**Remote-controlled robot with two arms**

**Who needs it**
- We clear and repair damaged buildings and contaminated plant, and we build our own field equipment.
- Today a person goes in to lift debris, turn valves and hold tools. We want that person outside, working by radio and camera.

**Work**
- 25 kg in each hand, both at full reach
- Fingertips at least 950 mm from the shoulder, and 2.0 m above the ground
- Grip objects from 3 to 130 mm thick; turn one through 160° without letting go
- Live view of both hands, with depth
- 2.5 km/h unladen over mud and rubble; loaded work on slopes up to 4°
- Two hours of mixed work per charge

**Size and transport**
- Pass an opening 850 mm wide and 1.5 m high
- Travel length up to 2.4 m
- Up to 550 kg ready to work, which is what our 750 kg trailer leaves

**Supply**
- Battery, to suit our 48 V chargers
- Rated electrical load 5.6 kW in all

**Safety and environment**
- Stop button on the machine and loss of radio both give a controlled stop, then power off, within 1 s (IEC 60204-1, stop category 1)
- No arm or load may drop when power or a supply line fails
- Rain, dust, mud and oil; no explosive atmospheres

**Making and service**
- 20 a year
- Cost aim: €75,000 each in parts and labour, with at most €10,000 of tooling for the whole product
- Our trade is steel fabrication and machining. We have no casting or moulding plant, and two fitters with one hoist assemble each machine.
- Batteries and power equipment must be reachable without taking off the arms.

# The design

**What 25 kg at arm's length asks**

The shoulder sets the scale. With the arm stretched, the load sits 1.05 m from the pitch axis: 25 × 9.81 × 1.05 = 258 Nm. I allow another 147 Nm for the arm itself, about 30 kg at half a metre, so the shoulder has to hold 405 Nm.

Geared electric joints are the first option. Speed is no obstacle, since 450 Nm at 25°/s is only about 200 W. But each joint would carry its own large gear, motor and brake, and the outer ones load the shoulder again. A 35 mm oil cylinder with a 20 mm rod weighs about 1.7 kg. At 100 bar it pushes 9.6 kN, and on its shortest lever of 48 mm that gives 460 Nm, which I rate at 450. Catalogue cylinders, ordered to each axis's stroke, also suit the cost aim. I choose battery hydraulics and accept the hoses and the pump losses.

**Getting to 2 m through a 1.5 m opening**

A torso fixed to the chassis is simplest. With its head just under 1.5 m, its shoulders are at 1.17 m, and the raised fingertips stand 0.68 m higher: 1.85 m, which is too low. A telescopic mast would gain the height but not carry the shoulders out ahead of the tracks. A 950 mm boom does both. It swings from 6° below level to 36° above, and the upper part of that lifts the torso by 950 × sin 36° = 558 mm.

A link under the boom keeps the torso upright to within about 5° over the whole lift. Its rear end is a 40 mm cylinder, so the same link also leans the torso.

Because the torso hardly turns, the boom mainly lifts weight. I allow 125 kg for torso and arms plus 50 kg of load: 175 × 9.81 × 0.95 = 1.6 kNm, or about 1.8 with the boom. A 63 mm cylinder with a 35 mm rod pulls 25.9 kN at 120 bar on at least 125 mm, which gives 3.2 kNm. A 50/28 cylinder would give 2.0 kNm, too little over the load once friction is counted. The cylinder stands inside the chassis and pulls down a tail behind the pivot. Its foot sits between two 8 mm keels, and a 12 mm cross rib takes the pull to the chassis sides instead of leaving it to the 4 mm belly.

The boom has two 6 mm cheeks, 104 mm apart. One loaded arm held out sideways twists it with about 420 Nm. A top and a floor close it to a box, where that is 420,000 / (2 × 110 × 35) = 55 N/mm of shear flow, or 14 MPa in the 4 mm top. The critical places are the box's ends, so the 8 mm floor ends in fishtails that lead the force gradually into the cheeks. I estimate 170 MPa at those seams, still to be tested; their fatigue life has to be worked out too.

**Tracks and oil**

Four wheels would put about 75 kPa on soft ground if each had a 100 × 150 mm contact patch. Two 180 mm belts with 720 mm between their end rollers bring 450 kg down to 17 kPa. I take a stock belt of 35 links at 72 mm pitch. A seven-tooth sprocket moves it 504 mm a turn, so 3 km/h needs 99 rpm. Two 125 cm³ motors then take 25 L/min, and the pump gives 27 L/min for travel at up to 85 bar. For work it gives 19 L/min at 120 bar, which is 3.8 kW of oil for the 4.8 kW that the inverter may draw.

Each track motor gives 165 Nm. I estimate 145 Nm for turning on the spot on concrete, so that needs a trial. The middle two rollers rock 4° each way on a bogie. The wheels are turned from acetal, which needs no mould.

Valves in the chassis would send 32 hoses along the boom for sixteen arm functions. I put the two arm banks on the torso's back, so only pressure, return and electric leads pass between the cheeks. The price is 22 kg of valves carried on the boom. Eight of the twelve sections in each bank are used.

**Seven axes and a hand**

Each arm has pitch, swing and lift at the shoulder, then an elbow, forearm roll and two wrist axes. The tightest is swing: with the arm forward and out to the side it needs about 395 Nm and has 430. The wrist needs 82 and 77 Nm and has 120 and 115.

Roll can't use a cylinder on a crank, because over 180° the lever falls to nothing at the ends. An orbital motor with a 5:1 gearbox drives 21 and 45 teeth. With 37 Nm at the pinion it gives 80 Nm, against 57 needed. A hardened pin stops the forearm at 90° each way.

The upper arm, elbow block and forearm plates are 6061, to keep weight off the shoulder. The shoulder link, swing lever and pitch cranks are 7075. At the peak of 650 Nm, two keys on the 35 mm pitch shaft carry 18.6 kN each, and 53 × 3 mm of flank sees 117 MPa. Keys never share quite evenly; counted as one and a half, they see 156 MPa, under half of the 7075's yield. The pivot pins are 42CrMo4, running in lined bushes.

Two fingers close against a thumb between them. Equal gears tie the two sides together, and 115 mm parallel links keep the pads parallel. 138 Nm over 2 × 115 mm is 600 N of grip. With dry rubber at a friction of 0.8 that holds 960 N against a 245 N load. At 0.3, with oil, it is 360 N, so greasy loads have little reserve. A friction grip should hold twice its load, here 490 N, so crossed grooves in the linings, 1.5 mm wide and 0.8 mm deep every 8 mm, let the oil out, and the linings need a pull test in oil. It must show a friction of 490 / 1,200 = 0.41; failing that, the pads need toothed faces or the hand a larger grip cylinder. The 0.3 is a guess and even the grooved face may hold less, so without that test no greasy load may be lifted, not even the 360 / 2 / 9.81 = 18 kg it would allow.

**Made twenty at a time**

At this volume I avoid casting and injection dies. Chassis, boom and link are welded, mostly from laser-cut S355, and their pin seats are bored or reamed afterwards, because welding moves them. Arm blocks are milled. The hood is a rolled 2 mm aluminium wrap with vacuum-formed ABS sides, whose forms are the main tooling. Head shell, valve-driver box and stop panel are sintered from PA12 powder.

The keels' holes are reamed while the tub is still open, then towers, deck and tank go on. After coating come track gear, boom and power equipment, then the torso, the arms from the shoulder outward, and the head. The belts go on last, over slackened idlers. Hoses have a loop at each pivot; across the roll joint they hang in a 230 mm bow, since the way between their saddles is 155 mm at the ends of the roll.

For service the stop panel comes out first, on slack leads, and is unplugged. Four more screws free the hood, which lifts off with the torso in place.

**Check against the brief**

- Payload: the drives cover 25 kg a hand on the axes worked above. The structure and the swing, lift, elbow and lean drives are to be proof-loaded, swing because 430 against 395 Nm leaves only 9% on estimated weights; 25 kg with oil on it waits for the pull test.
- Reach: met, 1,075 mm to the fingertips.
- Working height: met, about 2.28 m.
- Grip: met, 1 to 152 mm between the linings.
- Turning: met, 180°.
- View: a stereo camera on a head that pans 90° and tilts 35° each way. Sight of both hands is to be tested.
- Speed: 3 km/h unladen by calculation from the pump's flow; over mud and rubble it is to be tested. Loaded or reaching, the computer allows 1 km/h.
- Slope: to be tested. With both loads at full reach I estimate tipping at 10°, and the computer allows 5°.
- Two hours: to be tested. The batteries hold 2 × 48 × 52 = 5.0 kWh, so the average draw must stay under 2.5 kW, less whatever reserve the BMS keeps.
- Opening: met. 1.36 m high with the boom level; 700 mm over tracks and hood, about 760 over the wrist hoses.
- Length: met, about 2.1 m with the forearms ahead.
- Mass: to be weighed. My budget is 400 kg without oil, but a piece-by-piece estimate is nearer 450, plus about 14 kg of oil. Both are under 550.
- Supply: load met, 48 V and 5.53 kW. With everything on, 5,000 W for the pump and 27.4 A × 24 V = 658 W would miss the 5.6 kW by about 60 W, before converter losses. So the inverter is set to hold what it draws for the pump, its own losses included, to 4,800 W; with a 90% converter the total is then 4,800 + 658 / 0.9 = 5,531 W. That costs about 4% of the speed at full power. The chargers are open: please tell me their end voltage and current, which must suit LiFePO4 modules and a 30 A fuse.
- Stop: the relay cuts power 0.6 s after the ramp begins, so the timing is met for the button by its setting. On loss of radio the watchdog has 0.4 s to notice; that and the ramp are to be tested.
- Holding: check or counterbalance valves hold the cylinders, burst valves guard the arm cylinders, and brakes hold tracks and roll. To be tested by cutting power and lines. The grip needs more: it holds by pressure, which a burst hose can take away before the burst valve shuts. Each grip cylinder must get a pilot-operated check valve of its own, which isn't in the model yet.
- Weather: to be tested.
- Service access: met. Batteries, pump and electrics lie under the hood, which comes off with the arms on.
- Two fitters, one hoist: not shown. Units go on one after another, but the heaviest lifts and their slinging points have to be worked out.
- Cost and tooling: not costed. Parts, hours and the hood's forms must be priced against your €75,000 and €10,000 before release. Catalogue cylinders, stock belts, laser-cut weldments and the absence of casting and injection dies serve them.

The main weak spot is overload. The pitch relief yields at about 31 kg a hand at full reach, which I estimate would tip the robot at 7°, and with the arms lower it passes more. The moment limit is therefore the real guard, and in the vision computer one fault would remove it. So it runs, at some extra cost, on a safety-rated controller of its own, which hangs under the electrics shelf because the top is full. It reads the same sensors as the computer. If the moment still grows past 110%, or a sensor fails, it opens both channels of the stop circuit without the computer. That has to be proved with overloads at several arm heights and with sensors unplugged. A lighter chassis would cut the tipping margin, so I check the balance again once the parts are weighed. The acetal wheels grip their bearings only up to an estimated 60 °C, and creep will lower that. A loaded wheel has to be run warm; if a bearing's outer ring turns in it, the seats need steel sleeves.

Please don't release the model below for building until the linings have passed their pull test, the grip cylinders have their check valves, and the boom's fatigue, the wheels, the lifts and the cost are settled. The overload controller is programmed and the pump limit set when the first machine is started up. The overload tests need that machine too, and must be passed before it goes to work.

design.py (build123d, millimetres) builds the pieces and their assembly, and ends with product, the parts list, where each made piece names the folder of its shop programs. Its other words: bodies: what moves as one, the first standing still; joins: how the copies of a body hold; joints: a tree, each at 0 in the pose drawn; stops: copies that meet at the end of a range; loops: pins that close a linkage; couples: gears, screws, belts and cables; cables: drawn only; order: each copy with the way it comes from, and how far; show: about six seconds of the product at work; yearly: how many are made in a year; spec: the ratings, loads, sizes and flows of such a product; drives: what moves each axis; tools: tool points with their payload. Part 1 of 6:

FILE: design.py
"""Genbot: a tracked, battery-hydraulic robot with a boom, a torso, two arms and a camera head. It faces -y; its left is +x."""
import math
from collections import defaultdict, namedtuple
from contextlib import contextmanager
from functools import partial
from types import SimpleNamespace

from build123d import *


# ---------------------------------------------------------------- sizes
# Fits and common features
FIT = 0.03  # comes off every running pin, and off the reamer for a pressed dowel; seats are H7
PLAY = 0.1  # end play on each side of a pivot
SHIM = 1  # a welded fork leaves this much more on each side, for shim rings picked at assembly
CLIP_SHIM = 2.5  # its pin is this much longer than its outside, for a shim pack of 0 to 5 under the circlip
LEAD_IN = 0.5
GASKET_T, GASKET_FITTED = 1.5, 1.2
BEARINGS = {6204: (20, 28.6, 47, 14), 6205: (25, 33.6, 52, 15), 6007: (35, 43.7, 62, 14)}  # sealed: bore, inner ring, outside, width
BEARING_SEATS = {size: outer - (0.2 if size == 6204 else 0.02) for size, (_, _, outer, _) in BEARINGS.items()}  # N7; tighter in the acetal wheels
SHAFT_FILLET = 1  # at the loaded shoulders of the arm's shafts
CLEAR = {3: 3.4, 4: 4.5, 5: 5.5, 6: 6.6, 8: 9, 10: 11, 12: 13, 16: 16.5}
PITCH = {3: 0.5, 4: 0.7, 5: 0.8, 6: 1, 8: 1.25, 10: 1.5, 12: 1.75, 16: 2, 18: 1.5, 27: 2}
SINK = {4: 9, 5: 11.2, 6: 13.5}  # ISO 10642 heads
PILOT = 2.3  # for 2.9 tapping screws in PA12
BUSHES = {8: (10, 9.5, 15), 12: (14, 12, 20), 16: (18, 12, 24), 20: (23, 16.5, 30), 30: (34, 26, 42), 40: (44, 16, 53)}  # bore: seat, length, flange
CIRCLIPS = {12: (1, 11.5, 1.1), 16: (1, 15.2, 1.1), 20: (1.2, 19, 1.3), 25: (1.2, 23.9, 1.3), 30: (1.5, 28.6, 1.6), 35: (1.5, 33, 1.6)}  # DIN 471 shaft: ring, groove, slot
CIRCLIP_LUGS = {12: (3.3, 1.8, 1.7, 3.3), 16: (3.7, 2.2, 1.7, 3.3), 20: (4, 2.6, 2, 3.6), 25: (4.4, 3, 2, 4.2), 30: (5, 3.5, 2, 4.2), 35: (5.6, 3.9, 2.5, 5)}  # lug, back, plier hole, gap
TRUNNION_D, TRUNNION_SEAT, TRUNNION_REACH, TRUNNION_CHEEK, FLAG, FLAG_T = 12, 18, 8, 12, 18, 3  # a flag pin, whose screw stands FLAG off its axis
ENCODER_SCREWS = [(-17.5, 0), (17.5, 0)]
MAGNET_D, MAGNET_H, HOLDER_H, PIN_HEAD = 6, 3, 6, 2  # a pin ends PIN_HEAD inside its encoder

# Tracks
TRACK_X, BELT_W, BELT_PITCH, BELT_LINKS = 260, 180, 72, 35  # a stock 180 x 72 x 35 rubber track
CARCASS, CORD, LUG_H = 20, 14, 10  # the cords lie 14 from the running face
SPROCKET_TEETH, SPROCKET_W, SPROCKET_HUB, SPROCKET_BORE, KEY_W, KEY_LENGTH, KEYWAY = 7, 22, 44, 25, 8, 40, 15.8
END_Y, END_Z = 472, 230  # sprocket at +y, idler at -y
END_R = round(SPROCKET_TEETH * BELT_PITCH / (2 * math.pi) - CORD, 1)  # belt and sprocket have one pitch on the cord line
ROLLER_Y, BOGIE_Y, ROLLER_Z, ROLLER_R, WHEEL_W = 360, 120, 110, 80, 80
FRAME_GAP, FRAME_T, FRAME_UNDER, FRAME_TOP, FRAME_REAR = 100, 6, 156, 262, 420
SPACER_Z, SPACER_Y, BOGIE_PIVOT_Z, BOGIE_ROCK = 228, (-325, -115, 115, 325), 178, 4
SPACER_SPOTS = [(y, SPACER_Z) for y in SPACER_Y]
FORK_BOLTS, FORK_BACK, FORK_TRAVEL = [(-386, END_Z + z) for z in (-14, 14)], -361, (-14, 16)  # out to tighten the belt, in to change it
FORK_PLAY = 0.5  # on each side, before coating: of the fork between the track plates, and of the idler's axle in the fork
JACK_LENGTH, JACK_SLEEVE, JACK_WINDOW, JACK_WINDOW_Y = 130, 45, (110, 48), 230  # the jam nut lies between two rollers, behind a window that the slot plate covers
MOTOR_PLATE_T, MOTOR_PLATE_BOLTS = 12, [(y, z) for y in (360, 402) for z in (212, 248)]
MOTOR_BOLTS = [(29.2 * a, 29.2 * b) for a in (-1, 1) for b in (-1, 1)]  # four M10 on an 82.55 circle

# Chassis and deck
CHASSIS_X, CHASSIS_T, BELLY_T, TOWER_T, CHASSIS_TOP, TOP_T = 135, 5, 4, 8, 355, 6
BELLY = [(-598, 278), (-503, 88), (523, 88), (585, 212), (585, 399)]
BELLY_Y = (BELLY[1][0] + BELLY[2][0]) / 2
BEAM_Y, BEAM_Z, BEAM = 220, 222, 50
RAIL, RAIL_X, RAIL_Z, DECK_T = 40, 300, 419, 6
RAIL_FRONT, RAIL_REAR, RAIL_CAP_T, CROSS_RAIL_Y = -35, 645, 8, 585
RAIL_Y, DECK_Z = (RAIL_FRONT + RAIL_REAR) / 2, RAIL_Z + RAIL / 2 + DECK_T
TOWER_OUT = CHASSIS_X + CHASSIS_T + TOWER_T
KEEL_GAP, KEEL_T, KEEL_HEEL, REAMER_WAY = 41, 8, 184, 36
KEEL_RIB_T, KEEL_RIB_H, HALVING_PLAY = 12, 34, 0.4  # the cross member under the boom cylinder's foot
TOWER_JIG, WAIST_JIG = [(150, 422), (410, 520)], [(-50, 40), (-100, -40)]  # holes for the welding and boring jigs
SCANNER_Y, SCANNER_Z, SCANNER_R, SCANNER_BASE, SCANNER_H = 593, 108, 50, 29, 49  # from the belly's middle, at each end
SCANNER_SCREWS, SCANNER_WAY, SCANNER_WAY_D = [(x, y) for x in (-22, 22) for y in (-22, 22)], (42, 47), 16
FENDER_X, FENDER_W, FENDER_Z, FENDER_SLOPE = 246, 178, 380, 52
FENDER_REAR, FENDER_KNEE, FENDER_DROP = -335, -528, 128
FENDER_SCREWS = [(x, y) for x in (-65, 65) for y in (-360, -490)]
FENDER_NOSE_SCREWS = [(x, y) for x in (-74, 74) for y in (-30, -90)] + [(x, -115) for x in (-46, 0, 46)]
FENDER_RAIL, FENDER_RAIL_Y, STRUT_SLOPE = 25, (-515, 85), 45
NOSE_SCREWS, DRIVE_CAMERA_AT, DRIVE_CAMERA_SCREWS = [(x, y) for x in (-80, 80) for y in (-420, -510)], (0, -372), [(-29, 0), (29, 0)]
TANK_X, TANK_FRONT, TANK_TOP, TANK_T, TANK_TOP_T = 180, 605, 598, 2, 6
TANK_BACK = [(TANK_FRONT + TANK_T, 277), (655, 277), (813, 450), (813, TANK_TOP)]
PUMP_AT, FILLER_AT, DRAIN_AT, BOSS_D, BOSS_H, BOSS_OUT = (-55, 685), (100, 752), (120, 21), 28, 18, 4
DIP_TUBES = {"Suction tube": ((135, 685), 25, 2, 235), "Return tube": ((85, 626), 18, 1.5, 220), "Dump tube": ((125, 626), 12, 1.5, 220)}  # place, diameter, wall, length
DIP_OUT, FITTING_GRIP, PUMP_INLET_Z, BAFFLE_Y = 40, 28, 56, 654  # the tubes stand out far enough for DIN 2353 cutting rings
LEVEL_PLUGS = [(774, 543), (729, 472)]  # at the highest and the lowest oil level
BATTERY_AT, ACCUMULATOR_AT, COOLER_AT = (220, 350), (72, 55), (-5, 203)  # on the deck, on the belly's floor, on the right chassis side
BASE_VALVE_AT, BASE_VALVE_BODY, BASE_VALVE_Z = (0, -240), (110, 140), (-45, 36)  # its body is sunk in the top plate, under the link's lowest place
BANK_NOSE, BANK_TOP, TEST_POINTS, RELEASES = -90, 92, [(-72, -15), (72, 90)], [(-72, 42)]  # the bank's end blocks, and the yellow caps on them
FOOT_T = 6  # the mounting flanges of bought units
BELLY_R, FENDER_R, NOSE_R, TANK_R, SHELF_R = 8, 22, 3, 12, 4  # inside radii of bends
CARRIER_T, FENDER_T, NOSE_T, BUMPER_WALL, SCANNER_SHELF_T = 4, 3, 2, 2, 6

# Hood
HOOD = [(-103, DECK_Z), (670, DECK_Z), (847, 722), (586, 990), (-12, 990), (-204, 624)]
HOOD_X, HOOD_CHAMFER, HOOD_R, WRAP_T, SIDE_T, SKIRT = 350, 24, 48, 2, 2.6, 22
HOOD_MOUTH, HOOD_BROW_Z = 203, 950
VENT_Y, VENT_Z, VENT_LONG, VENT_W, VENT_PITCH, VENT_ROWS, VENT_COLUMNS = -54, 538, 36, 4, (44, 17), 4, 8
SILL_X, SILL_SCREW_Y, HOOD_LUG_T = 294, 625, 6  # the screw lies behind the track, where a driver reaches it from below
POST_X, POST_Y, GRAB_Y, GRAB_Z, GRAB_D = 235, 382, -42, 20, 22
SHELF_Z, SHELF_Y, SHELF_T = 848, (180, 545), 4

# Boom and link
BOOM_FOOT, BOOM_LENGTH, BOOM_GAP, BOOM_T = (400, 595), 950, 104, 6
BOOM_TAIL, LIFT_FOOT, LEAN_FOOT, LINK_STAY = (133, 43), (505, 150), (430, 432), (515, 95)
NOSE_BOSS = (48, 76)
BOOM_FLOOR_Y, BOOM_FLOOR_Z, BOOM_FLOOR_T = (-540, -110), -24, 8
FISHTAIL_DEPTH, FISHTAIL_R, FISHTAIL_TIP = 90, 42, 8  # the notch in each end of the boom's floor
STRAP_SLOT_X, STRAP_SLOT = 27, (6, 16)  # a slot on each side of the hoses
LINK_T, LINK_BLOCK, LINK_BOSS = 8, 892, 16

# Torso; its origin is the waist pin
LEAN = 5
LINK_PIN, WAIST_LUG_X, WAIST_LUG_T = (-172, -125), 20, 10
LINK_GAP = 2 * (WAIST_LUG_X + WAIST_LUG_T + SHIM + PLAY + 1.5)
WAIST_TOP, WAIST_T, CHEST_FRONT, CHEST_TOP, CHEST_X, CHEST_T = 83, 10, -122, 388, 137, 3
PLATE_T, INNER_X = 15, 33
CHEST_SCREWS = [106 + 64 * k for k in range(5)]
BADGE_SCREWS = [(-43, 328), (43, 328), (0, 284)]
BASE_SCREWS, BACK_SCREWS, SHELF_SCREWS, NECK_SCREWS = (-100, -5), (50, 170, 290), (-85, 25), (-70, -25, 20)
BASE_DOWELS = (-111, -27)
FOOT_WAY, FOOT_NOTCH = 36, (46, 10)  # in the torso's sides, at the pitch cylinder's foot
SHOULDER = (-10, 440)
CRANK_X, CRANK_W, CRANK_R, CRANK_ANGLE, CRANK_FOOT, CRANK_FOOT_T = 100, 36.4, 68, 40, (-65, 120), 8
PACK_FOOT, PACK_TILT, BACK_T = (20, WAIST_TOP), 10, 5
WEB_X, WEB_T, WEB_SCREWS = 90, 10, (45, 180, 320)
STACK_Y, STACK_Z, SECTION, SECTIONS = (57, 122, 252), 35, 34, 12
PACK_TOP = STACK_Z + SECTION * SECTIONS
STACK_SCREWS = [(y, z) for y in (90, 215) for z in (STACK_Z + 17, PACK_TOP - 51)]
LID_Y, LID_H, LID_HALF, LID_SCREWS = 146, 52, 60, (105, 187)
BEACON_D, BEACON_H = 112, 100
PACK_REAR, COVER_SCREWS = 240, (70, 240, 410)
BOARD, BOARD_HOLES = (130, 110), [(x, y) for x in (-60, 0, 60) for y in (-50, 50)]

# Neck and head; the head's origin is its tilt axis
NECK_Y, NECK_TOP, NECK_T, CAP_T, SERVO_H, TILT_Z = 25, 580, 12, 6, 36, 696
CAP_SCREWS, SERVO_SCREWS, HORN_SCREWS = (-18, 18), [(x, y) for x in (-18, 18) for y in (-14, 14)], [(x, y) for x in (-10, 10) for y in (-10, 10)]
NECK_SIDE_SCREWS, YOKE_X, YOKE_T, CREST_X = [(-14, 562), (58, 556), (66, 518)], 72, 8.5, 24
TILT_ROD, TILT_FOOT, HEAD_WAY = (42, 6), (62, -118), (0, -26)
TILT_TRAVEL = (101, 50)  # the tilt servo's length fully in, and its stroke
FACE_Y, FACE_T, HEAD_WALL, BULKHEAD_Y = -183, 8, 3, -55
HEAD_ROWS = [(FACE_Y, 91, 41, -20, 58, -65), (-58, 98, 68, -20, 58, -63), (0, 100, 34, -20, 58, -62)]  # y, half width, top, cheek, half chin, bottom
HEAD_RIM = [(1, 36), (-3, 16), (-10, 0), (-18, -24), (-40, -42), (-84, -46)]  # the shell's rear edge: its cheeks reach back over the yoke
SCOOP, SCOOP_W, SCOOP_DEPTH = ((-156, -42), (-30, -40)), 18, 4
STEREO_Z, EYE_X, EYE_D, LENS_D, THERMAL_Z = 11, 55, 21, 24, -27
FACE_SCREWS, SHELL_SCREWS = [(-38, -52), (38, -52)], [(x, z) for x in (-45, 45) for z in (-10, 12)]
STEREO_SCREWS, THERMAL_SCREWS = [(-30, 30), (30, 30)], [(-53, THERMAL_Z), (53, THERMAL_Z)]

# Arm
SWING_X, LIFT_X, UPPER_ARM, ELBOW_Y = 179, 86, 355, 20
SHAFT_D, JOURNAL_D, BALL_R, TONGUE, LUG_T = 35, 40, 26, 38, 16
CRANK_KEY, CRANK_KEY_FLOOR, CRANK_KEYWAY = (10, 8, 63), SHAFT_D / 2 - 5, SHAFT_D / 2 + 3.3  # two keys DIN 6885 A
YOKE_AT, YOKE_W, YOKE_CHEEK, YOKE_THROAT, SWING_REACH, COLLAR = 72, 34, 14, 68, 100, 56
SENSOR_OUT, SENSOR_BOSS, SENSOR_H = 32, (4, 20), 45  # the pressure sensors stand on a boss at each end of the pitch cylinder
LIFT_Y, LIFT_TONGUE, LIFT_FORK = -22, 16, 38  # the lift cylinder works at the link's front, in a clevis at each end
LEVER_H, LEVER_EAR_H, LEVER_ARM_T = 58, 70, 6
LEVER_HEEL = -86  # the swing lever's arms widen toward their root
LINK_W, LINK_EAR, LINK_EAR_R, LEVER_SCREWS, LEVER_REAR_SCREWS = 60, (-6, -53), 12, [(39, -13), (39, 13)], [(20, -28.5), (20, 28.5)]
ARM_W, ARM_TOP_R, ELBOW_TONGUE, ELBOW_EYE, ELBOW_LUG_T, ARM_EAR = 52, 36, 48, 25, 12, (-52, -95)
ROD_WAY, ROD_WAY_Y = 21, ELBOW_Y - 14  # a groove in the eye, for the elbow cylinder's rod when the arm is stretched
SADDLE_Z, SADDLE_SCREWS = (-100, -230), [(-22, 0), (22, 0)]
BRACKET_Z, BRACKET_REACH, BRACKET_ENDS = -282, 32, (-26, 66)
BRACKET_SCREWS, RING_DOWEL = [(y, z) for y in (16, 36) for z in (-14, 14)], (10, 12)
ELBOW_LEVER, ROLL_DROP, BLOCK_Y, BLOCK_SCREWS = 62, 57, (-96, 40), [(x, z) for x in (-25, 25) for z in (-25, 25)]
BLOCK_UNDER, BLOCK_BORE, GEAR_PLATE_SCREWS = -36.5, 46, [(x, z) for x in (-29, 29) for z in (-28, 28)]
MODULE, PINION_TEETH, GEAR_TEETH, GEAR_W, HUB_H, GEAR_Y = 2, 21, 45, 16, 12, -120
GEAR_CENTRES, PINION_BORE, GEAR_BORE = MODULE * (PINION_TEETH + GEAR_TEETH) / 2, 16, 30
GEAR_PLATE_T, CASE_R, CASE_H = 8, 68, 43
CASE_SCREWS = [(x, z) for x in (-56, 56) for z in (-24, 22)]
ROLL_MOTOR_SCREWS = [(-22, 0), (22, 0), (0, -22)]
GUARD_AT, FOREARM_SADDLE, FOREARM_WAY = (-128, -17), (-18, -214), (6, -216)
GUARD_SCREWS = [(GUARD_AT[0], GUARD_AT[1] + z) for z, _ in SADDLE_SCREWS]
DISC_D, DISC_T, FOREARM_T, WRIST_Y, WRIST_OFFSET = 100, 24, 12, -401, 22
FOREARM_ROOT = GEAR_Y - GEAR_W - DISC_T
STOP_D, STOP_Y, STOP_R, STOP_STEP = 8, GEAR_Y - GEAR_W - 4.5, 42, 9.5  # the roll stop: its pin, and the step in the disc's rim
FOREARM_GAP = COLLAR + 4 * PLAY
FOREARM_SCREWS = [(x, s * (FOREARM_GAP + FOREARM_T) / 2) for x in (-14, 14) for s in (-1, 1)]
FOREARM_DOWEL = 6  # one between the two screws of each plate
SIDE_TRUNNION, CROSS_ARM, GIMBAL_Y, GIMBAL_Z, POST_AT = (68, -211), (62, 26), -275, 108, -335
LEVER_ROOT, LEVER_CORNER, ARM_SLOT, ARM_POCKET, BRACKET_T = 20, 2, -26, 4, 16  # floors of forks and pockets
BLOCK_SLOT, ROD_SLOT, SLOT_STEP, CASE_FLOOR, CROSS_SLOT, TIP_SLOT = ROLL_DROP - ELBOW_EYE - 1, ROLL_DROP - 16, -32, 5, 15, -13
GIMBAL_FLOOR, CROSS_W, CROSS_H = 20, 80, FOREARM_GAP - 2 - 2 * PLAY

# Hand; its origin is the wrist's bend axis
PALM_X, PALM_T, PALM_Z, PALM_PLATE_T = CROSS_W / 2 + 1 + PLAY, 16, 75.5, 12
PALM_SCREWS, PALM_DOWEL, SHIELD_SCREWS, COVER_SCREW = (-36, -66), -51, [(-32, -20), (-32, 20)], (-70, 0)
KNUCKLE_Y, KNUCKLE_Z, BRIDGE_Z, BRIDGE_T = -36, 79, 47, 20
KNUCKLE_FLATS, KNUCKLE_SLOT = 68, 62.5
PALM_MOUTH = 35  # half the mouth of the palm plate's notch, in which the bend cylinder swivels with the hand bent up
BRIDGE_SCREWS, HUB_T = [(KNUCKLE_Y + y, BRIDGE_Z) for y in (-11, 11)], 8
DRIVE_AT, OUTER_AT, PHALANX, FINGER_H, LAYER, BLADE = (MODULE * PINION_TEETH / 2, -105), (49, -88), 115, 50, 50.2, 15
STRAP_T, STRAP_SCREWS = 5, [(4, -50), (4, -82)]
TIP_PIN = (OUTER_AT[0] - DRIVE_AT[0], OUTER_AT[1] - DRIVE_AT[1])
TIP_BACK, TIP_NOSE = 38, 24
TIP_LENGTH, PAD_T, LINING_T, PAD_SCREWS = 85, 4, 1.5, (-50, -72)
GROOVE, GROOVE_PITCH = (1.5, 0.8), 8  # in the linings' faces: width and depth
GRIP_Y, GRIP_Z, GRIP_R, GRIP_ANGLE, GRIP_GEAR_Z, GRIP_OPEN = -56, -16, 52, 12, 10, 41
GRIP_COLLAR, GRIP_WAY, GRIP_YOKE_T, GRIP_TRAVEL = 40, 34, 16, (60, 40)  # the cylinder's length fully in, and its stroke
HEX, HEX_BORE, HEX_HUB = 18, 18.2, 16  # the drive shafts across flats, and the hubs on them

# Bought oil cylinders, run at 120 bar: bore, rod, stroke, tube, where the tube starts and ends along its axis, pin, eye width, trunnion collar, ports' side, valve block, sensor bosses, a clevis foot's width.
# Each is ordered to its axis's stroke, so that the piston is the end stop and no link meets another.
Ram = namedtuple("Ram", "bore rod stroke tube start end pin eye collar ports block sensed clevis", defaults=[False, False, 0])
RAMS = {
    "Boom": Ram(63, 35, 100, 73, 42, 330, 25, 40, 0, "-y", True),
    "Lean": Ram(40, 25, 44, 50, 42, 172, 25, 40, 0, "y", True),
    "Pitch": Ram(35, 20, 98, 42, 24, 245, 16, 20, 0, "y", sensed=True),
    "Swing": Ram(32, 16, 95, 44, -54, 127, 12, LEVER_H - 2 * LEVER_ARM_T - 4 * PLAY, COLLAR, "x"),
    "Lift": Ram(32, 16, 106, 42, 20, 166, 12, LIFT_TONGUE, 0, "x", clevis=LIFT_FORK),
    "Elbow": Ram(40, 20, 92, 50, 24, 200, 16, 32, 0, "x"),
    "Wrist swing": Ram(32, 16, 68, 44, -45, 112, 12, 18, COLLAR - 1, "y"),  # its collar leaves room for the forearm plates' stock tolerance
    "Wrist bend": Ram(25, 12, 111, 34, -48, 104, 12, 16, 46, "y"),
}
CLOSED = {"Boom": 402.5, "Lean": 178, "Pitch": 272, "Swing": 155, "Lift": 231, "Elbow": 231.5, "Wrist swing": 136.8, "Wrist bend": 126.5}  # foot to eye, fully in

# The arm's axes: range, torque on the shortest and on the longest lever in the direction that lifts the load, speed.
# The valve stack's port reliefs are set, in bar for push and pull, to 100 and 120 for the pitch, 90 and 120 for swing and elbow, 72 and 95 for the lift, 80 and 105 for the wrist's swing, 45 and 60 for its bend,
# 100 for the roll motor and 110 for the grip. The rated load asks 405 Nm of the pitch, 57 of the roll, 82 of the wrist's swing and 77 of its bend.
ARM_AXES = {"shoulder pitch": (-4, 86, 450, 650, 25), "shoulder swing": (-20, 40, 430, 830, 25), "shoulder lift": (0, 60, 450, 600, 25), "elbow": (-28, 72, 320, 690, 30),
            "forearm roll": (-90, 90, 80, 85, 45), "wrist swing": (-35, 35, 120, 380, 40), "wrist bend": (-40, 40, 115, 170, 40)}
POSE = {"left": (0, 0, 0, 2, 0, 0, -7), "right": (0, -4, 0, 2, 0, 0, -12)}

STEEL, ALLOY, C45 = "structural steel S355", "alloy steel 42CrMo4", "steel C45"
AL, AL_SHEET, AL_HARD, ACETAL = "aluminium 6061-T6", "aluminium 5052-H32", "aluminium 7075-T6", "acetal (POM)"
YELLOW, BLACK, GREY, DARK, BRIGHT = "#e3d04a paint", "#1d1d1f paint", "#85868a paint", "#3b3b3e paint", "steel"
X, Y, Z = Vector(1, 0, 0), Vector(0, 1, 0), Vector(0, 0, 1)

# ---------------------------------------------------------------- sketches and features
Round = namedtuple("Round", "x y r")  # a boss: the outline wraps round this centre
Bore = namedtuple("Bore", "kind d at along deep")
HOLES = []  # the hole table of the piece last built
MAKERS, PIECES, FLIP = {}, {}, {}


def polar(r, degrees):
    return r * math.cos(math.radians(degrees)), r * math.sin(math.radians(degrees))


def right_of(way):
    return Vector(way.Y, -way.X)


def outline(*nodes):
    """A face through corners (x, y), filleted corners (x, y, r) and bosses."""
    if sum(a[0] * b[1] - b[0] * a[1] for a, b in zip(nodes, nodes[1:] + nodes[:1])) < -1e-9:
        nodes = nodes[::-1]
    lines = []
    for a, b in zip(nodes, nodes[1:] + nodes[:1]):
        (p, rp), (q, rq) = [(Vector(n[0], n[1]), n.r if isinstance(n, Round) else 0) for n in (a, b)]
        out = right_of((q - p).normalized()).rotate(Axis.Z, math.degrees(math.asin((rp - rq) / (q - p).length)))
        lines.append([p + out * rp, q + out * rq, -right_of(out)])
    edges = []
    for node, before, after in zip(nodes, lines[-1:] + lines, lines):
        if len(node) == 3 and not isinstance(node, Round):
            back = node[2] * math.tan(math.radians(before[2].get_angle(after[2])) / 2)
            before[1], after[0] = before[1] - before[2] * back, after[0] + after[2] * back
    for before, (start, end, _) in zip(lines[-1:] + lines, lines):
        if (start - before[1]).length > 1e-6:
            edges.append(Edge.make_tangent_arc(before[1], before[2], start))
        edges.append(Edge.make_line(start, end))
    return Face(Wire(edges))


def both_ways(*nodes):
    """The nodes, and their mirror images in x in the opposite order."""
    return nodes + tuple(n._replace(x=-n.x) if isinstance(n, Round) else (-n[0], *n[1:]) for n in nodes[::-1] if n[0])


def oblong(x0, x1, y0, y1, r=0):
    return outline(*[(x, y, r) if r else (x, y) for x, y in ((x0, y0), (x1, y0), (x1, y1), (x0, y1))])


def disc(d, x=0, y=0):
    return Face(Wire.make_circle(d / 2, Plane((x, y, 0))))


def slot(a, b, w):
    return outline(Round(*a, w / 2), Round(*b, w / 2))


def hexagon(flats):
    return outline(*[polar(flats / math.sqrt(3), 60 * k) for k in range(6)])


def shifted(nodes, by, closed=False):
    """A chain of corners, moved sideways to its right."""
    points = [Vector(n[0], n[1]) for n in nodes]
    sides = [right_of((b - a).normalized()) for a, b in zip(points, points[1:] + points[:closed])]
    pairs = zip(sides[-1:] + sides, sides) if closed else zip(sides[:1] + sides, sides + sides[-1:])
    return [tuple(p + (a + b) * (by / (1 + a.dot(b))))[:2] for p, (a, b) in zip(points, pairs)]


def strip(spine, t, r):
    """The section of bent sheet t thick about a spine, with inside radius r."""
    turns = [0] + [(Vector(*b) - Vector(*a)).cross(Vector(*c) - Vector(*b)).Z for a, b, c in zip(spine, spine[1:], spine[2:])] + [0]
    right, left = ([(*p, r + t * (turn * side > 0)) if turn else p for p, turn in zip(shifted(spine, side * t / 2), turns)] for side in (1, -1))
    return outline(*right, *left[::-1])


def gear_outline(teeth):
    """Involute teeth of 20 degrees with 0.1 of backlash; one points along +x."""
    pitch = MODULE * teeth / 2
    base, root, tip = pitch * math.cos(math.radians(20)), pitch - 1.25 * MODULE, pitch + MODULE
    involute = lambda r: math.tan(a := math.acos(min(base / r, 1))) - a
    half = lambda r: math.degrees((math.pi * MODULE / 2 - 0.1) / (2 * pitch) + involute(pitch) - involute(r))
    foot = max(base, root)
    radii, edges = [foot + (tip - foot) * k / 4 for k in range(5)], []
    for k in range(teeth):
        at, step = 360 * k / teeth, 360 / teeth
        for s in (-1, 1):
            edges.append(Edge.make_spline([Vector(*polar(r, at + s * half(r))) for r in radii]))
            if foot > root:
                edges.append(Edge.make_line(polar(root, at + s * half(foot)), polar(foot, at + s * half(foot))))
        edges.append(Edge.make_three_point_arc(*[polar(tip, at + s * half(tip)) for s in (-1, 0, 1)]))
        edges.append(Edge.make_three_point_arc(*[polar(root, a) for a in (at + half(foot), at + step / 2, at + step - half(foot))]))
    return Face(Wire(edges))


def face_on(axis, at=0, outward=1):
    """The plane square to an axis, with the other two as its x and y: (y, z) on X, (x, z) on Y, (x, y) on Z. Holes run against `outward`."""
    first, second = {"X": (Y, Z), "Y": (X, Z), "Z": (X, Y)}[axis]
    normal = {"X": X, "Y": Y, "Z": Z}[axis]
    return lambda p: (first * p[0] + second * p[1] + normal * at, normal * outward)


def pad(sketch, axis, start, end, mode=Mode.ADD):
    """Extrudes a sketch along an axis, between two coordinates."""
    plane = {"X": Plane.YZ.offset(start), "Y": Plane.XZ.offset(-start), "Z": Plane.XY.offset(start)}[axis]
    extrude(plane * sketch, amount=end - start, dir={"X": X, "Y": Y, "Z": Z}[axis], mode=mode)


def cut(sketch, axis, start=-999, end=999):
    pad(sketch, axis, start, end, Mode.SUBTRACT)


def trim(sketch, axis):
    pad(sketch, axis, -999, 999, Mode.INTERSECT)


def plate(sketch, axis, t):
    pad(sketch, axis, -t / 2, t / 2)


def turned(*profile, at=Plane.XY, mode=Mode.ADD):
    """Revolves (radius, height) corners about the z of a plane."""
    revolve(at * (Plane.XZ * outline(*profile)), Axis(at.origin, at.z_dir), mode=mode)


def bore(solids):
    add(solids, mode=Mode.SUBTRACT)


def holes(d, spots, on, deep=None, kind="drill"):
    """Holes from a face, `deep` or through all that lies behind it."""
    for at, out in map(on, spots):
        HOLES.append(Bore(kind, d, at, -out, deep))
    bore([Solid.make_cylinder(d / 2, deep or 999, Plane(at, z_dir=-out)) for at, out in map(on, spots)])


def cones(d, depth, spots, on):
    for at, out in map(on, spots):
        HOLES.append(Bore("sink", d, at, -out, depth))
    bore([Solid.make_cone(d / 2, d / 2 - depth, depth, Plane(at, z_dir=-out)) for at, out in map(on, spots)])


def clearance(m, spots, on, deep=None):
    holes(CLEAR[m], spots, on, deep)


def tapped(m, spots, on, deep=None):
    holes(m, spots, on, deep, "tap")


def countersunk(m, spots, on):
    clearance(m, spots, on)
    cones(SINK[m], (SINK[m] - CLEAR[m]) / 2, spots, on)


def seat(d, spots, on, deep=None):
    """H7 holes with a lead-in."""
    holes(d, spots, on, deep, "ream")
    cones(d + 2 * LEAD_IN, LEAD_IN, spots, on)


def stepped(*steps, edge=LEAD_IN):
    """The outer profile of a shaft from (diameter, start, end) steps, with chamfered ends."""
    points = [p for d, a, b in steps for p in ((d / 2, a), (d / 2, b))]
    (r0, z0), (r1, z1) = points[0], points[-1]
    return [(r0 - edge, z0), (r0, z0 + edge), *points[1:-1], (r1, z1 - edge), (r1 - edge, z1)]


def filleted(profile, d, at):
    """A shaft's profile with a fillet where the diameter d meets the shoulder `at`."""
    return [(*p, SHAFT_FILLET) if p == (d / 2, at) else p for p in profile]


def shaft(*steps, edge=LEAD_IN, at=Plane.XY):
    turned((0, steps[0][1]), *stepped(*steps, edge=edge), (0, steps[-1][2]), at=at)


def ring(outer, inner, start, end, edge=LEAD_IN):
    turned((inner / 2 + edge, start), *stepped((outer, start, end), edge=edge), (inner / 2 + edge, end), (inner / 2, end - edge), (inner / 2, start + edge))


def made(name, material, finish, flip="x", **more):
    """Lists a made piece. flip: the axis along which it is its own mirror image, so that it serves on the left and on the right."""
    def listed(maker):
        MAKERS[name], FLIP[name] = maker, flip
        PIECES[name] = {"folder": maker.__name__[5:], "material": material, "finish": finish, **more}
        return maker
    return listed


def bought(name, sold_as, finish=None, grams=None, flip="x", **more):
    def listed(maker):
        MAKERS[name], FLIP[name] = maker, flip
        PIECES[name] = {"bought": sold_as, **{k: v for k, v in dict(finish=finish, grams=grams, **more).items() if v}}
        return maker
    return listed


def threads(m, spots, on, deep):
    """The tapped holes of a bought unit."""
    return [{"male": False, "d": m, "pitch": PITCH[m], "from": at, "to": at - out * deep} for at, out in map(on, spots)]


# ---------------------------------------------------------------- standard parts
def make_screw(kind, m, length):
    with BuildPart() as screw:
        shank = [(0, -length), (m / 2 - 0.1 * m, -length), (m / 2, 0.1 * m - length)]
        if kind == "Cap screw":
            head, top = {3: 5.5, 4: 7, 5: 8.5, 6: 10, 8: 13, 10: 16}[m] / 2, m
            turned(*shank, (m / 2, 0), (head, 0), (head, 0.9 * m), (head - 0.1 * m, top), (0, top))
        elif kind == "Button screw":
            head, top = {3: 5.7, 4: 7.6, 5: 9.5, 6: 10.5}[m] / 2, 0.55 * m
            turned(*shank, (m / 2, 0), (head, 0), (head, 0.3 * top), (0.7 * head, top, 0.3 * m), (0, top))
        elif kind == "Countersunk screw":
            head, top = 1.12 * m, 0
            turned(*shank, (m / 2, m / 2 - head), (head, 0), (0, 0))
        else:
            turned(*shank, (m / 2, 0), (0, 0))
            pad(hexagon({8: 13, 10: 16, 12: 18}[m]), "Z", 0, {8: 5.3, 10: 6.4, 12: 7.5}[m])
        if kind != "Hex bolt":
            key = {3: 2.5, 4: 3, 5: 4, 6: 5, 8: 6, 10: 8}[m] if kind == "Cap screw" else {3: 2, 4: 2.5, 5: 3, 6: 4}[m]
            cut(hexagon(key), "Z", top - 0.4 * m, top)
    return screw.part


def screw(kind, m, length):
    standard = {"Cap screw": "ISO4762", "Button screw": "ISO7380", "Countersunk screw": "ISO10642", "Hex bolt": "ISO4017"}[kind]
    bought(name := f"{kind} M{m}x{length}", f"{standard} M{m}x{length}", "zinc steel")(partial(make_screw, kind, m, length))
    return name


def make_tapping_screw(length):
    with BuildPart() as part:
        turned((0, -length), (0.3, -length), (1.45, 2.3 - length), (1.45, 0), (2.75, 0), (2.75, 1.4), (1.8, 2.4), (0, 2.4))
    return part.part


def tapping_screw(length):
    bought(name := f"Tapping screw {length:g}", f"TAPPING 2.9x{length:g}", "zinc steel")(partial(make_tapping_screw, length))
    return name


def make_nut(m, collar=0):
    """collar: the height over a nylon insert."""
    with BuildPart() as part:
        flats, high = {6: (10, 5.2), 10: (16, 8.4), 12: (18, 10.8), 16: (24, 14.8)}[m]
        pad(hexagon(flats), "Z", 0, high)
        turned((m / 2, 0), (flats / 2, 0), (0.58 * flats, 0.1 * high), (0.58 * flats, 0.9 * high), (flats / 2, high), (m / 2, high), mode=Mode.INTERSECT)
        if collar:
            turned((m / 2, high), (0.47 * flats, high), (0.47 * flats, collar - 0.07 * flats), (0.4 * flats, collar), (m / 2, collar))
    return part.part


def make_sleeve(outer, inner, length, edge=0.2):
    with BuildPart() as part:
        ring(outer, inner, 0, length, edge) if inner else shaft((outer, 0, length), edge=edge)
    return part.part


def dowel(d, length):
    bought(name := f"Dowel {d}x{length}", f"ISO2338 {d}x{length}")(partial(make_sleeve, d, 0, length, d / 10))
    return name


def spring_pin(d, length):  # drawn as squeezed in its hole and without its slot
    bought(name := f"Spring pin {d}x{length}", f"slotted spring pin ISO 8752 {d} x {length}, heavy duty", "oiled spring steel", material="spring steel")(partial(make_sleeve, d, 0.6 * d, length, 0.3))
    return name


def make_bush(d, length):
    outer, _, flange = BUSHES[d]
    wall = (outer - d) / 2
    with BuildPart() as part:
        turned((d / 2, wall), (flange / 2, wall), (flange / 2, 0), (outer / 2, 0), (outer / 2, wall - length + 0.6), (outer / 2 - 0.2, wall - length), (d / 2, wall - length))
    return part.part


def bush(d, length=None):  # drawn as pressed into its H7 seat; it is sold 0.05 larger
    outer, usual, flange = BUSHES[d]
    length = length or usual
    bought(name := f"Bush {d}x{length:g}", f"flanged composite bush {d} x {outer} x {length:g}, flange {flange}", "tin-plated steel",
           material="mild steel strip with sintered bronze and PTFE lining")(partial(make_bush, d, length))
    return name


def plain_bush(d, length):  # drawn as pressed
    outer = BUSHES[d][0]
    bought(name := f"Plain bush {d}x{length}", f"composite bush {d} x {outer} x {length}, ISO 3547", "tin-plated steel",
           material="mild steel strip with sintered bronze and PTFE lining")(partial(make_sleeve, outer, d + FIT, length))
    return name


def make_circlip(d):
    (t, groove, _), (lug, back, hole, gap) = CIRCLIPS[d], CIRCLIP_LUGS[d]
    inner, across = groove / 2, gap / 2 + hole
    with BuildPart() as part:
        with BuildSketch() as flat:
            with Locations((0, 0.2 * back)):
                Circle(inner + 0.8 * back)
            with Locations((-across, -0.6 * inner), (across, -0.6 * inner)):
                Rectangle(2 * hole, inner + lug, align=(Align.CENTER, Align.MAX))
            Circle(inner + lug, mode=Mode.INTERSECT)
            Circle(inner, mode=Mode.SUBTRACT)
            Rectangle(gap, inner + 2 * lug, align=(Align.CENTER, Align.MAX), mode=Mode.SUBTRACT)
            fillet(flat.vertices(), 0.15 * back)
            down = math.sqrt((inner + lug - hole) ** 2 - across**2)
            with Locations((-across, -down), (across, -down)):
                Circle(hole / 2, mode=Mode.SUBTRACT)
        extrude(amount=t)
    return part.part


def make_bearing_ring(outer, inner, width, corner):
    """corner: the chamfer of its bore."""
    with BuildPart() as part:
        turned((inner / 2 + corner, 0), *stepped((outer, 0, width), edge=0.3), (inner / 2 + corner, width), (inner / 2, width - corner), (inner / 2, corner))
    return part.part


bought("Nut M12", "ISO4032 M12", "zinc steel")(partial(make_nut, 12))
for m, high in ((6, 7), (10, 11.4), (16, 19.6)):
    bought(f"Lock nut M{m}", f"ISO7040 M{m}", "zinc steel")(partial(make_nut, m, high))
for d, (t, groove, wide) in CIRCLIPS.items():
    bought(f"Circlip {d}", f"shaft circlip DIN 471 {d} x {t:g}, groove {groove:g} x {wide:g}", "blackened spring steel", material="spring steel")(partial(make_circlip, d))
BEARING_ORDERS = {6007: "ball bearing 6007-2RS, 35 x 62 x 14, static rating 10.2 kN", 6204: "ball bearing 6204-2RS C3, 20 x 47 x 14, static rating 6.55 kN"}  # C3: the wheels' tight seats close the outer ring
for size, (inner, shoulder, outer, width) in BEARINGS.items():
    sold_as, more = (BEARING_ORDERS[size], {"finish": "steel", "material": "bearing steel 100Cr6"}) if size in BEARING_ORDERS else (f"BEARING {size}", {})
    bought(f"Bearing {size} inner", sold_as, **more)(partial(make_bearing_ring, shoulder, inner, width, SHAFT_FILLET))
    bought(f"Bearing {size} outer", sold_as, **more)(partial(make_bearing_ring, outer, shoulder + 0.1, width, 0.3))
bought("Magnet", "encoder magnet 6 x 3, NdFeB N35H, magnetised across its diameter", "nickel", 0.6, material="NdFeB")(partial(make_sleeve, MAGNET_D, 0, MAGNET_H))
for d, outer in ((20, 28), (30, 42)):
    bought(f"Shim {d}", f"shim ring {d} x {outer} x {SHIM}, steel, DIN 988", "steel", material="steel")(partial(make_sleeve, outer, d + 0.1, SHIM, 0.1))
for d, outer in ((16, 22), (25, 35), (30, 42)):  # drawn as one ring
    bought(f"Shim pack {d}", f"shim rings {d} x {outer}, steel, DIN 988, a pack of {CLIP_SHIM} picked at assembly", "steel", material="steel")(partial(make_sleeve, outer, d + 0.1, CLIP_SHIM, 0.1))
bought("Jack sleeve", f"spacer sleeve 13 x 20 x {JACK_SLEEVE}, steel", "zinc steel", material="steel")(partial(make_sleeve, 20, CLEAR[12], JACK_SLEEVE))
bought("Sprocket washer", "shaft end washer 8.4 x 30 x 3", "zinc steel", material="steel")(partial(make_sleeve, 30, 8.4, 3))
bought("Lock washer", "wedge-lock washer pair M8, 8.7 x 13.5 x 2.5", "zinc steel", material="steel")(partial(make_sleeve, 13.5, 8.7, 2.5))
bought("Washer M6", "ISO7089 M6", "zinc steel")(partial(make_sleeve, 12, 6.4, 1.6))
bought("Washer M16", "ISO7089 M16", "zinc steel")(partial(make_sleeve, 30, 17, 3))
bought("Standoff", "STANDOFF M3x8")(partial(make_sleeve, 4.2, 3, 8, 0.1))
bought("Crank dowel", "hardened dowel pin 8 m6 x 24, ISO 8734", "steel", material="hardened steel")(partial(make_sleeve, 8, 0, 24, 0.8))
for length in (36, 50):
    bought(f"Grooved pin 4x{length}", f"grooved pin ISO 8745 4 x {length}, grooved over half its length", "zinc steel", material="steel")(partial(make_sleeve, 4, 0, length, 0.4))


@bought("Stop pin", f"hardened dowel pin with M5 pulling thread, DIN 7979 D {STOP_D} m6 x 24", "steel", material="hardened steel")
def make_stop_pin():
    with BuildPart() as pin:
        shaft((STOP_D, 0, 24), edge=0.8)
        holes(5 - PITCH[5], [(0, 0)], face_on("Z", 24), 10)
    return pin.part


@bought("Clinch nut", "CLINCH M4", "zinc steel")
def make_clinch_nut():
    with BuildPart() as part:
        turned((2, -0.9), (2.7, -0.9), (2.7, 0), (3.95, 0), (3.95, 2), (2, 2))
    return part.part


@bought("Weld nut", "hexagon weld nut M10, DIN 929", "steel", material="mild steel", threads=threads(10, [(0, 0)], face_on("Z", 8), 8))
def make_weld_nut():
    with BuildPart() as part:
        pad(hexagon(17), "Z", 0, 8)
        tapped(10, [(0, 0)], face_on("Z", 8))
    return part.part


@bought("Set screw", "ISO4026 M5x6", "blackened steel")
def make_set_screw():
    with BuildPart() as part:
        turned((0, -6), (1.9, -6), (2.5, -5.4), (2.5, 0), (0, 0))
        cut(hexagon(2.5), "Z", -2.3, 0)
    return part.part


def make_edge_trim(way, t):
    """A rubber U round a window in a plate that lies between z = -t and 0."""
    lips, bore_ = (offset(way, by).face() for by in (2.5, -1.5))
    with BuildPart() as part:
        pad(lips - bore_, "Z", -t - 1.5, 1.5)
        cut(lips - way, "Z", -t, 0)
    return part.part


def edge_trim(name, way, t):
    bought(name, f"rubber edge trim for {t:g} mm plate, cut to length", "black rubber", material="rubber NBR", flexible=True)(partial(make_edge_trim, way, t))


def key_outline(wide, length, middle=0):
    return slot(*[(0, middle + s * (length - wide) / 2) for s in (-1, 1)], wide)


def make_key(wide, high, length):
    with BuildPart() as key:
        pad(key_outline(wide, length), "Y", 0, high)
    return key.part


for name, size in (("Key", (KEY_W, 7, KEY_LENGTH)), ("Crank key", CRANK_KEY)):
    bought(name, "parallel key DIN 6885 A {} x {} x {}".format(*size), "steel", material="steel C45")(partial(make_key, *size))


@bought("Encoder", "absolute magnetic encoder, on-axis, 14 bit, CAN, 24 V 0.5 W, IP67", "aluminium", 45, material="aluminium")
def make_encoder():
    sensor = PIN_HEAD + HOLDER_H + 1
    with BuildPart() as encoder:
        turned((0, sensor), (13.5, sensor), (13.5, 0), (22, 0), (22, 14), (21, 15), (13, 15), (12, 16), (3, 16), (3, 15), (0, 15))
        clearance(3, ENCODER_SCREWS, face_on("Z", 15))
        holes(6.2, ENCODER_SCREWS, face_on("Z", 15), 10)
    return encoder.part


def glue_pocket(on):
    """For the magnet, or for its holder's spigot."""
    holes(MAGNET_D + 0.1, [(0, 0)], on, MAGNET_H, "flat")


@made("Magnet holder", AL, "aluminium")
def make_magnet_holder():
    """It stands the magnet clear of the steel pin, which would short its field."""
    with BuildPart() as part:
        shaft((MAGNET_D, 0.2 - MAGNET_H, 0), (10, 0, HOLDER_H), edge=0.3)
        glue_pocket(face_on("Z", HOLDER_H))
    return part.part


def port_pipe(points, d=7):
    """A steel port pipe with rounded elbows."""
    path = Wire.make_polygon(points, close=False)
    path = path.fillet_2d(1.3 * d, [v for v in path.vertices() if any((Vector(v) - p).length < 1e-6 for p in points[1:-1])])
    sweep(Face(Wire.make_circle(d / 2, Plane(points[0], z_dir=points[1] - points[0]))), path)


def ram_side(ram):
    return {"x": X, "y": Y, "-y": -Y}[ram.ports]


def ram_ports(ram):
    """The two ports, on the valve block or the ends of pipes. They open toward the cylinder's foot."""
    out = ram_side(ram) * (ram.tube / 2 + 11)
    if ram.block:
        return [out + X * x + Z * (ram.start + 4) for x in (-9, 9)]
    if ram is RAMS["Elbow"]:  # one on its front, one on its side
        return [Y * out.length + Z * (ram.start - 12), out + Z * (ram.start + 34)]
    return [out + Z * z for z in (ram.start + 4, ram.start + 0.5 * (ram.end - ram.start))]


def sensor_seats(ram):
    """The faces of the two sensor bosses, which look toward each other."""
    return [face_on("Z", ram.start + SENSOR_BOSS[1]), face_on("Z", ram.end - SENSOR_BOSS[1], -1)]


def make_barrel(ram, mirrored=False):
    """Along +z from its foot pin or trunnions, which lie along x."""
    with BuildPart() as barrel:
        shaft((ram.tube, ram.start, ram.end), edge=1.5)
        if ram.collar:
            pad(disc(ram.tube - 14), "X", -ram.collar / 2, ram.collar / 2)
            for s in (-1, 1):
                holes(ram.pin + FIT, [(0, 0)], face_on("X", s * ram.collar / 2, s), 8)
        elif ram.clevis:
            pad(disc(ram.tube - 3), "Z", -ram.tube / 2, ram.start)
            trim(outline(Round(0, 0, 14), (ram.tube / 2 + 4, ram.start), (ram.tube, ram.end + 1), (-ram.tube, ram.end + 1), (-ram.tube / 2 - 4, ram.start)), "X")
            for s in (-1, 1):
                cut(oblong(s * ram.clevis / 2, s * ram.tube, -ram.tube, ram.start - 3), "Y")
            cut(oblong(-ram.eye / 2 - 2 * PLAY, ram.eye / 2 + 2 * PLAY, -ram.tube, ram.start - 3), "Y")
            cut(disc(ram.pin + FIT), "X")
        else:
            plate(outline(Round(0, 0, 0.8 * ram.pin + 2), (0.8 * ram.pin, ram.start + 1), (-0.8 * ram.pin, ram.start + 1)), "X", ram.eye)
            cut(disc(ram.pin + FIT), "X")
        pipes = zip(ram_ports(ram), (ram.start + 20, ram.end - 20))
        if ram.block:  # only steel lies between its counterbalance valves and the piston
            pad(oblong(-18, 18, *sorted(ram_side(ram).Y * (ram.tube / 2 + r) for r in (-8, 32)), 2), "Z", ram.start + 4, ram.start + 74)
            pipes = [(ram_side(ram) * (ram.tube / 2 + 11) + Z * (ram.start + 70), ram.end - 20)]
        for mouth, root in pipes:
            elbow = Vector(mouth.X, mouth.Y, root)
            port_pipe([elbow - Vector(mouth.X, mouth.Y).normalized() * 14, elbow, mouth])
        if ram is RAMS["Elbow"]:  # the long pipe's stay
            pad(disc(5, 0, ram.start + 50), "X", ram.tube / 2 - 1, ram.tube / 2 + 11)
        if ram.sensed:
            for on, (end, s) in zip(sensor_seats(ram), ((ram.start, 1), (ram.end, -1))):
                pad(slot((0, -SENSOR_OUT), (0, 0), 18), "Z", *[end + s * z for z in SENSOR_BOSS])
                tapped(10, [(0, -SENSOR_OUT)], on, 11)
        cut(disc(ram.rod + 0.1), "Z", ram.start + 6, ram.end)
        if mirrored:
            mirror(about=Plane.XZ, mode=Mode.REPLACE)
    return barrel.part


def make_rod(ram, length, stud=False):
    """Along -z from its eye, or from the shoulder behind its M16 stud."""
    with BuildPart() as rod:
        if stud:
            shaft((ram.rod, -length, 0), (16, 0, 28))
        else:
            eye = 0.7 * ram.pin + 2
            shaft((ram.rod, -length, -eye - 10), (min(ram.rod, ram.eye, 2 * eye) - 2, -eye - 10, -ram.pin / 2))
            plate(disc(2 * eye), "X", ram.eye)
            cut(disc(ram.pin + FIT), "X")
    return rod.part


def ram_pieces(name, closed):
    """Lists barrel and rod of a cylinder whose rod eye is `closed` from its foot when fully in."""
    ram, stud = RAMS[name], name == "Lean"
    sold_as = f"hydraulic cylinder {ram.bore}/{ram.rod} x {ram.stroke}, {'trunnions' if ram.collar else 'clevis and eye' if ram.clevis else 'eye ends'} with lined bushes, G1/8 ports, 180 bar"
    sold_as += ", with position and pressure sensors and twin counterbalance valve on the barrel" if ram.block else ", with a hose-burst valve in each port"
    length, flip = closed - ram.start - 8, "y" if ram.ports == "x" else "x"
    grams = round(7.85e-3 * math.pi / 4 * ((ram.tube**2 - ram.bore**2) * (ram.end - ram.start) + ram.bore**2 * 50)) + 500 * ram.block
    taps = [thread | {"pitch": 1} for on in sensor_seats(ram) * ram.sensed for thread in threads(10, [(0, -SENSOR_OUT)], on, 11)]
    bought(f"{name} barrel", sold_as, DARK, grams, flip, material="steel", threads=taps)(partial(make_barrel, ram))
    if name == "Elbow":  # its two pipes make it handed
        bought("Right elbow barrel", sold_as, DARK, grams, flip, material="steel")(partial(make_barrel, ram, mirrored=True))
    bought(f"{name} rod", sold_as, "chrome", round(7.85e-3 * math.pi / 4 * ram.rod**2 * length), material="steel, hard chromed",
           threads=stud and [{"male": True, "d": 16, "pitch": 2, "from": [0, 0, 0], "to": [0, 0, 28]}])(partial(make_rod, ram, length, stud))


for name, closed in CLOSED.items():
    ram_pieces(name, closed)


@bought("Pressure sensor", "pressure sensor 250 bar, M10 x 1, CAN, 24 V 0.5 W, IP67", "stainless steel", 45, material="stainless steel",
        threads=[{"male": True, "d": 10, "pitch": 1, "from": [0, 0, 0], "to": [0, 0, -8]}])
def make_pressure_sensor():
    with BuildPart() as part:
        shaft((10, -8, 0), (16, 0, SENSOR_H))
        pad(hexagon(17), "Z", 0, 8)
    return part.part

def flag_pin(cheek):
    """A trunnion along -z from under its flag. It is pressed through its cheek, and the flag's screw keeps it from turning and walking out."""
    with BuildPart() as pin:
        tip = -cheek - TRUNNION_REACH
        turned((0, tip), *stepped((TRUNNION_D - FIT, tip, -cheek))[:2], ((TRUNNION_D - FIT) / 2, -cheek), *stepped((TRUNNION_SEAT + FIT, -cheek, 0))[:2], ((TRUNNION_SEAT + FIT) / 2, 0), (0, 0))
        pad(outline(Round(0, 0, TRUNNION_SEAT / 2 + 2), Round(FLAG, 0, 6)), "Z", 0, FLAG_T)
        clearance(5, [(FLAG, 0)], face_on("Z", FLAG_T))
    return pin.part


@made("Trunnion pin", ALLOY, BRIGHT, "y")
def make_trunnion_pin():
    return flag_pin(TRUNNION_CHEEK)


@made("Swing trunnion pin", ALLOY, BRIGHT, "y")
def make_swing_trunnion_pin():
    return flag_pin(YOKE_CHEEK)


def headed_pin(d, grip, shim=0, tight=0):
    """A pin along -z from under its head, with a DIN 471 groove just past the grip and its shim pack. It is a press fit over the length `tight`."""
    _, groove, wide = CIRCLIPS[d]
    neck = -grip - shim - 2 * PLAY
    with BuildPart() as pin:
        shaft((d - FIT, neck - wide - 2, neck - wide), (groove, neck - wide, neck), (d - FIT, neck, -tight), *[(d + FIT, -tight, 0)] * bool(tight), (d + 4, 0, 3))
    return pin.part


def axis_pin(d, start, end, cross, crossings=(0,)):
    """A ground pin along z, cross-drilled along x. Its head stops it on the fork, and the head's flat sets the cross hole in line."""
    with BuildPart() as pin:
        shaft((d - FIT, start, end + PLAY), (d + 6, end + PLAY, end + PIN_HEAD), edge=0.8)
        cut(oblong(-d, d, d / 2 + 1, d), "Z")
        glue_pocket(face_on("Z", end + PIN_HEAD))
        holes(cross, [(0, z) for z in crossings], face_on("X", d / 2))
    return pin.part


def studded(*steps, stud=28):
    """A shaft with an M16 thread at each end."""
    start, end = steps[0][1], steps[-1][2]
    shaft((16, start - stud, start), *steps, (16, end, end + stud), edge=1.2)


# ---------------------------------------------------------------- tracks
FRAME_OUT = FRAME_GAP / 2 + FRAME_T
INNER_PLATE_X = TRACK_X - FRAME_OUT  # the face toward the chassis
BOGIE_X = FRAME_OUT + 1.5 + PLAY  # the inner faces of the bogie plates
FORK_OUT = FRAME_GAP / 2 - FORK_PLAY
FORK_IN = FORK_OUT - FRAME_T
AXLE_SPANS, BEARING_Z = {"Roller": FRAME_GAP, "Bogie": 2 * BOGIE_X, "Idler": 2 * (FORK_IN - FORK_PLAY)}, WHEEL_W / 2 - 16


def belt_loop(by):
    """The belt's running face, moved outward."""
    return outline(Round(END_Y, END_Z, END_R + by), Round(-END_Y, END_Z, END_R + by), Round(-ROLLER_Y, ROLLER_Z, ROLLER_R + by), Round(ROLLER_Y, ROLLER_Z, ROLLER_R + by))


def round_the_belt(by, count):
    """Planes `by` outside the running face, evenly spaced along the cords from the top of the sprocket on: x across, z outward."""
    wire = (Plane.YZ * belt_loop(CORD)).outer_wire()
    first = wire.param_at_point((0, END_Y, END_Z + END_R + CORD))
    spots = [(wire.position_at(u := (first + k / count) % 1), X.cross(wire.tangent_at(u))) for k in range(count)]
    return [Plane(p, x_dir=X, z_dir=n if n.dot(p - Z * SPACER_Z) > 0 else -n).offset(by - CORD) for p, n in spots]


@bought("Track belt", f"rubber track belt {BELT_W} x {BELT_PITCH} x {BELT_LINKS}, steel cord, forged drive bars and guide horns", "#38383a rubber", 14000, material="rubber NR")
def make_track_belt():
    edge = BELT_W / 2
    lug = [(8, -30), (44, -30, 4), (52, -14, 4), (edge, -14), (edge, 28), (44, 28, 4), (36, 12, 4), (8, 12)]
    pocket = Solid.make_box(24, 40, 18, Plane((-12, -20, -5)))  # between two drive bars
    notch = Solid.extrude(Plane.YZ.offset(-25) * outline(*both_ways((18, -20), (6, -1))), X * 50)  # between two guide horns
    with BuildPart() as belt:
        plate(belt_loop(CARCASS), "X", BELT_W)
        for k, on in enumerate(round_the_belt(CARCASS, 2 * BELT_LINKS)):
            extrude(on.offset(-8) * outline(*[((-1) ** k * n[0], *n[1:]) for n in lug]), amount=8 + LUG_H, dir=on.z_dir)
        trim(belt_loop(CARCASS + LUG_H - 0.05), "X")
        cut(belt_loop(0), "X")
        for s in (-1, 1):
            pad(belt_loop(1) - belt_loop(-14), "X", s * 19 - 5, s * 19 + 5)
        for gap in (pocket, notch):
            add([on * gap for on in round_the_belt(0, BELT_LINKS)], mode=Mode.SUBTRACT)
    return belt.part


def wheel(r):
    """Two treads that straddle the guide ribs, on a hub with a 6204 seat at each end."""
    half, seat_z = WHEEL_W / 2, BEARING_Z
    side = [(19.5, seat_z), (BEARING_SEATS[6204] / 2, seat_z), (BEARING_SEATS[6204] / 2, half - 1), (24.5, half), (r - 1.5, half), (r, half - 1.5), (r, 27), (r - 1, 26), (34, 26)]
    with BuildPart() as part:
        turned(*side, *[(x, -z) for x, z in side[::-1]])
    return part.part


@made("Road roller", ACETAL, "black plastic")
def make_road_roller():
    return wheel(ROLLER_R)


@made("Idler", ACETAL, "black plastic")
def make_idler():
    return wheel(END_R)


def axle(kind):
    half, bearing = AXLE_SPANS[kind] / 2, BEARING_Z
    with BuildPart() as part:
        studded((20, -half, -bearing), (25, -bearing, bearing), (20, bearing, half))
    return part.part


@made("Roller axle", C45, "zinc steel")
def make_roller_axle():
    return axle("Roller")


@made("Bogie axle", C45, "zinc steel")
def make_bogie_axle():
    return axle("Bogie")


@made("Idler axle", C45, "zinc steel")
def make_idler_axle():
    return axle("Idler")


def axle_collar(kind):
    """Fills the room between a bearing's inner ring and the plate."""
    return make_sleeve(27, 20.1, AXLE_SPANS[kind] / 2 - BEARING_Z - 14, 0.3)


@made("Roller collar", C45, "zinc steel")
def make_roller_collar():
    return axle_collar("Roller")


@made("Bogie collar", C45, "zinc steel")
def make_bogie_collar():
    return axle_collar("Bogie")


@made("Idler collar", C45, "zinc steel")
def make_idler_collar():
    return axle_collar("Idler")


def track_plate(rear):
    with BuildPart() as part:
        plate(outline(Round(-ROLLER_Y, ROLLER_Z, 30), (-322, FRAME_UNDER, 20), (322, FRAME_UNDER, 20), Round(ROLLER_Y, ROLLER_Z, 30), *rear, (80, FRAME_TOP, 15), (70, 208, 10),
                      (-70, 208, 10), (-80, FRAME_TOP, 15), (-442, FRAME_TOP, 12), (-442, 205, 12), (-420, 190, 20)), "X", FRAME_T)
        on = face_on("X", FRAME_T / 2)
        clearance(16, [(-ROLLER_Y, ROLLER_Z), (ROLLER_Y, ROLLER_Z), *SPACER_SPOTS], on)
        seat(BUSHES[20][0], [(0, BOGIE_PIVOT_Z)], on)
        for y, z in FORK_BOLTS:
            cut(slot(*[(y + by, z) for by in FORK_TRAVEL], CLEAR[10]), "X")
        cut(slot((-426, 208), (-426, 228), 7), "X")
        if len(rear) > 1:
            clearance(10, MOTOR_PLATE_BOLTS, on)
        else:
            for s in (-1, 1):  # the rear one only saves weight
                cut(Pos(s * JACK_WINDOW_Y, SPACER_Z) * centred(JACK_WINDOW, r=10), "X")
    return part.part


@made("Outer track plate", STEEL, BLACK)
def make_outer_track_plate():
    return track_plate([(368, FRAME_TOP, 20)])


@made("Inner track plate", STEEL, BLACK)
def make_inner_track_plate():
    return track_plate([(FRAME_REAR, 190, 20), (FRAME_REAR, FRAME_TOP, 8)])


@made("Bogie plate", STEEL, BLACK)
def make_bogie_plate():
    with BuildPart() as part:
        plate(outline(*both_ways((55, 135, 60), (95, 92, 20), Round(BOGIE_Y, ROLLER_Z, 26), (25, 215, 40))), "X", FRAME_T)
        clearance(16, [(-BOGIE_Y, ROLLER_Z), (BOGIE_Y, ROLLER_Z)], face_on("X", FRAME_T / 2))
        seat(16, [(0, BOGIE_PIVOT_Z)], face_on("X", FRAME_T / 2))
    return part.part


@made("Bogie stop", STEEL, BLACK)
def make_bogie_stop():
    """At each end of the bogie's swing, one of its shoulders lies flat under the track plate."""
    rock = math.radians(BOGIE_ROCK)
    shoulder = [(y, BOGIE_PIVOT_Z - (BOGIE_PIVOT_Z - FRAME_UNDER) / math.cos(rock) - y * math.tan(rock)) for y in (62, 40)]
    with BuildPart() as part:
        plate(outline(*both_ways((62, 139), *shoulder)), "X", FRAME_T)
    return part.part


@made("Bogie pin", ALLOY, "blackened steel")
def make_bogie_pin():
    """It is pressed into the outer bogie plate, and slides into the inner."""
    with BuildPart() as part:
        shaft((16 - FIT, -BOGIE_X - FRAME_T, -BOGIE_X), (20 - FIT, -BOGIE_X, BOGIE_X), (16 + 2 * FIT, BOGIE_X, BOGIE_X + FRAME_T))
    return part.part


@made("Slot plate", STEEL, BLACK)
def make_slot_plate():
    half = (SPACER_Y[3] - SPACER_Y[2]) / 2
    with BuildPart() as part:
        plate(oblong(-half - 32, half + 32, -28, 30, 16), "X", 3)
        clearance(16, [(-half, 0), (half, 0)], face_on("X", 1.5))
        for z in (-8, 8):
            cut(slot((-62, z), (62, z), 5), "X")
    return part.part


@made("Frame spacer", C45, "zinc steel")
def make_frame_spacer():
    with BuildPart() as part:
        studded((24, -FRAME_GAP / 2, FRAME_GAP / 2), stud=31)
    return part.part


TENSION_HEX = 30
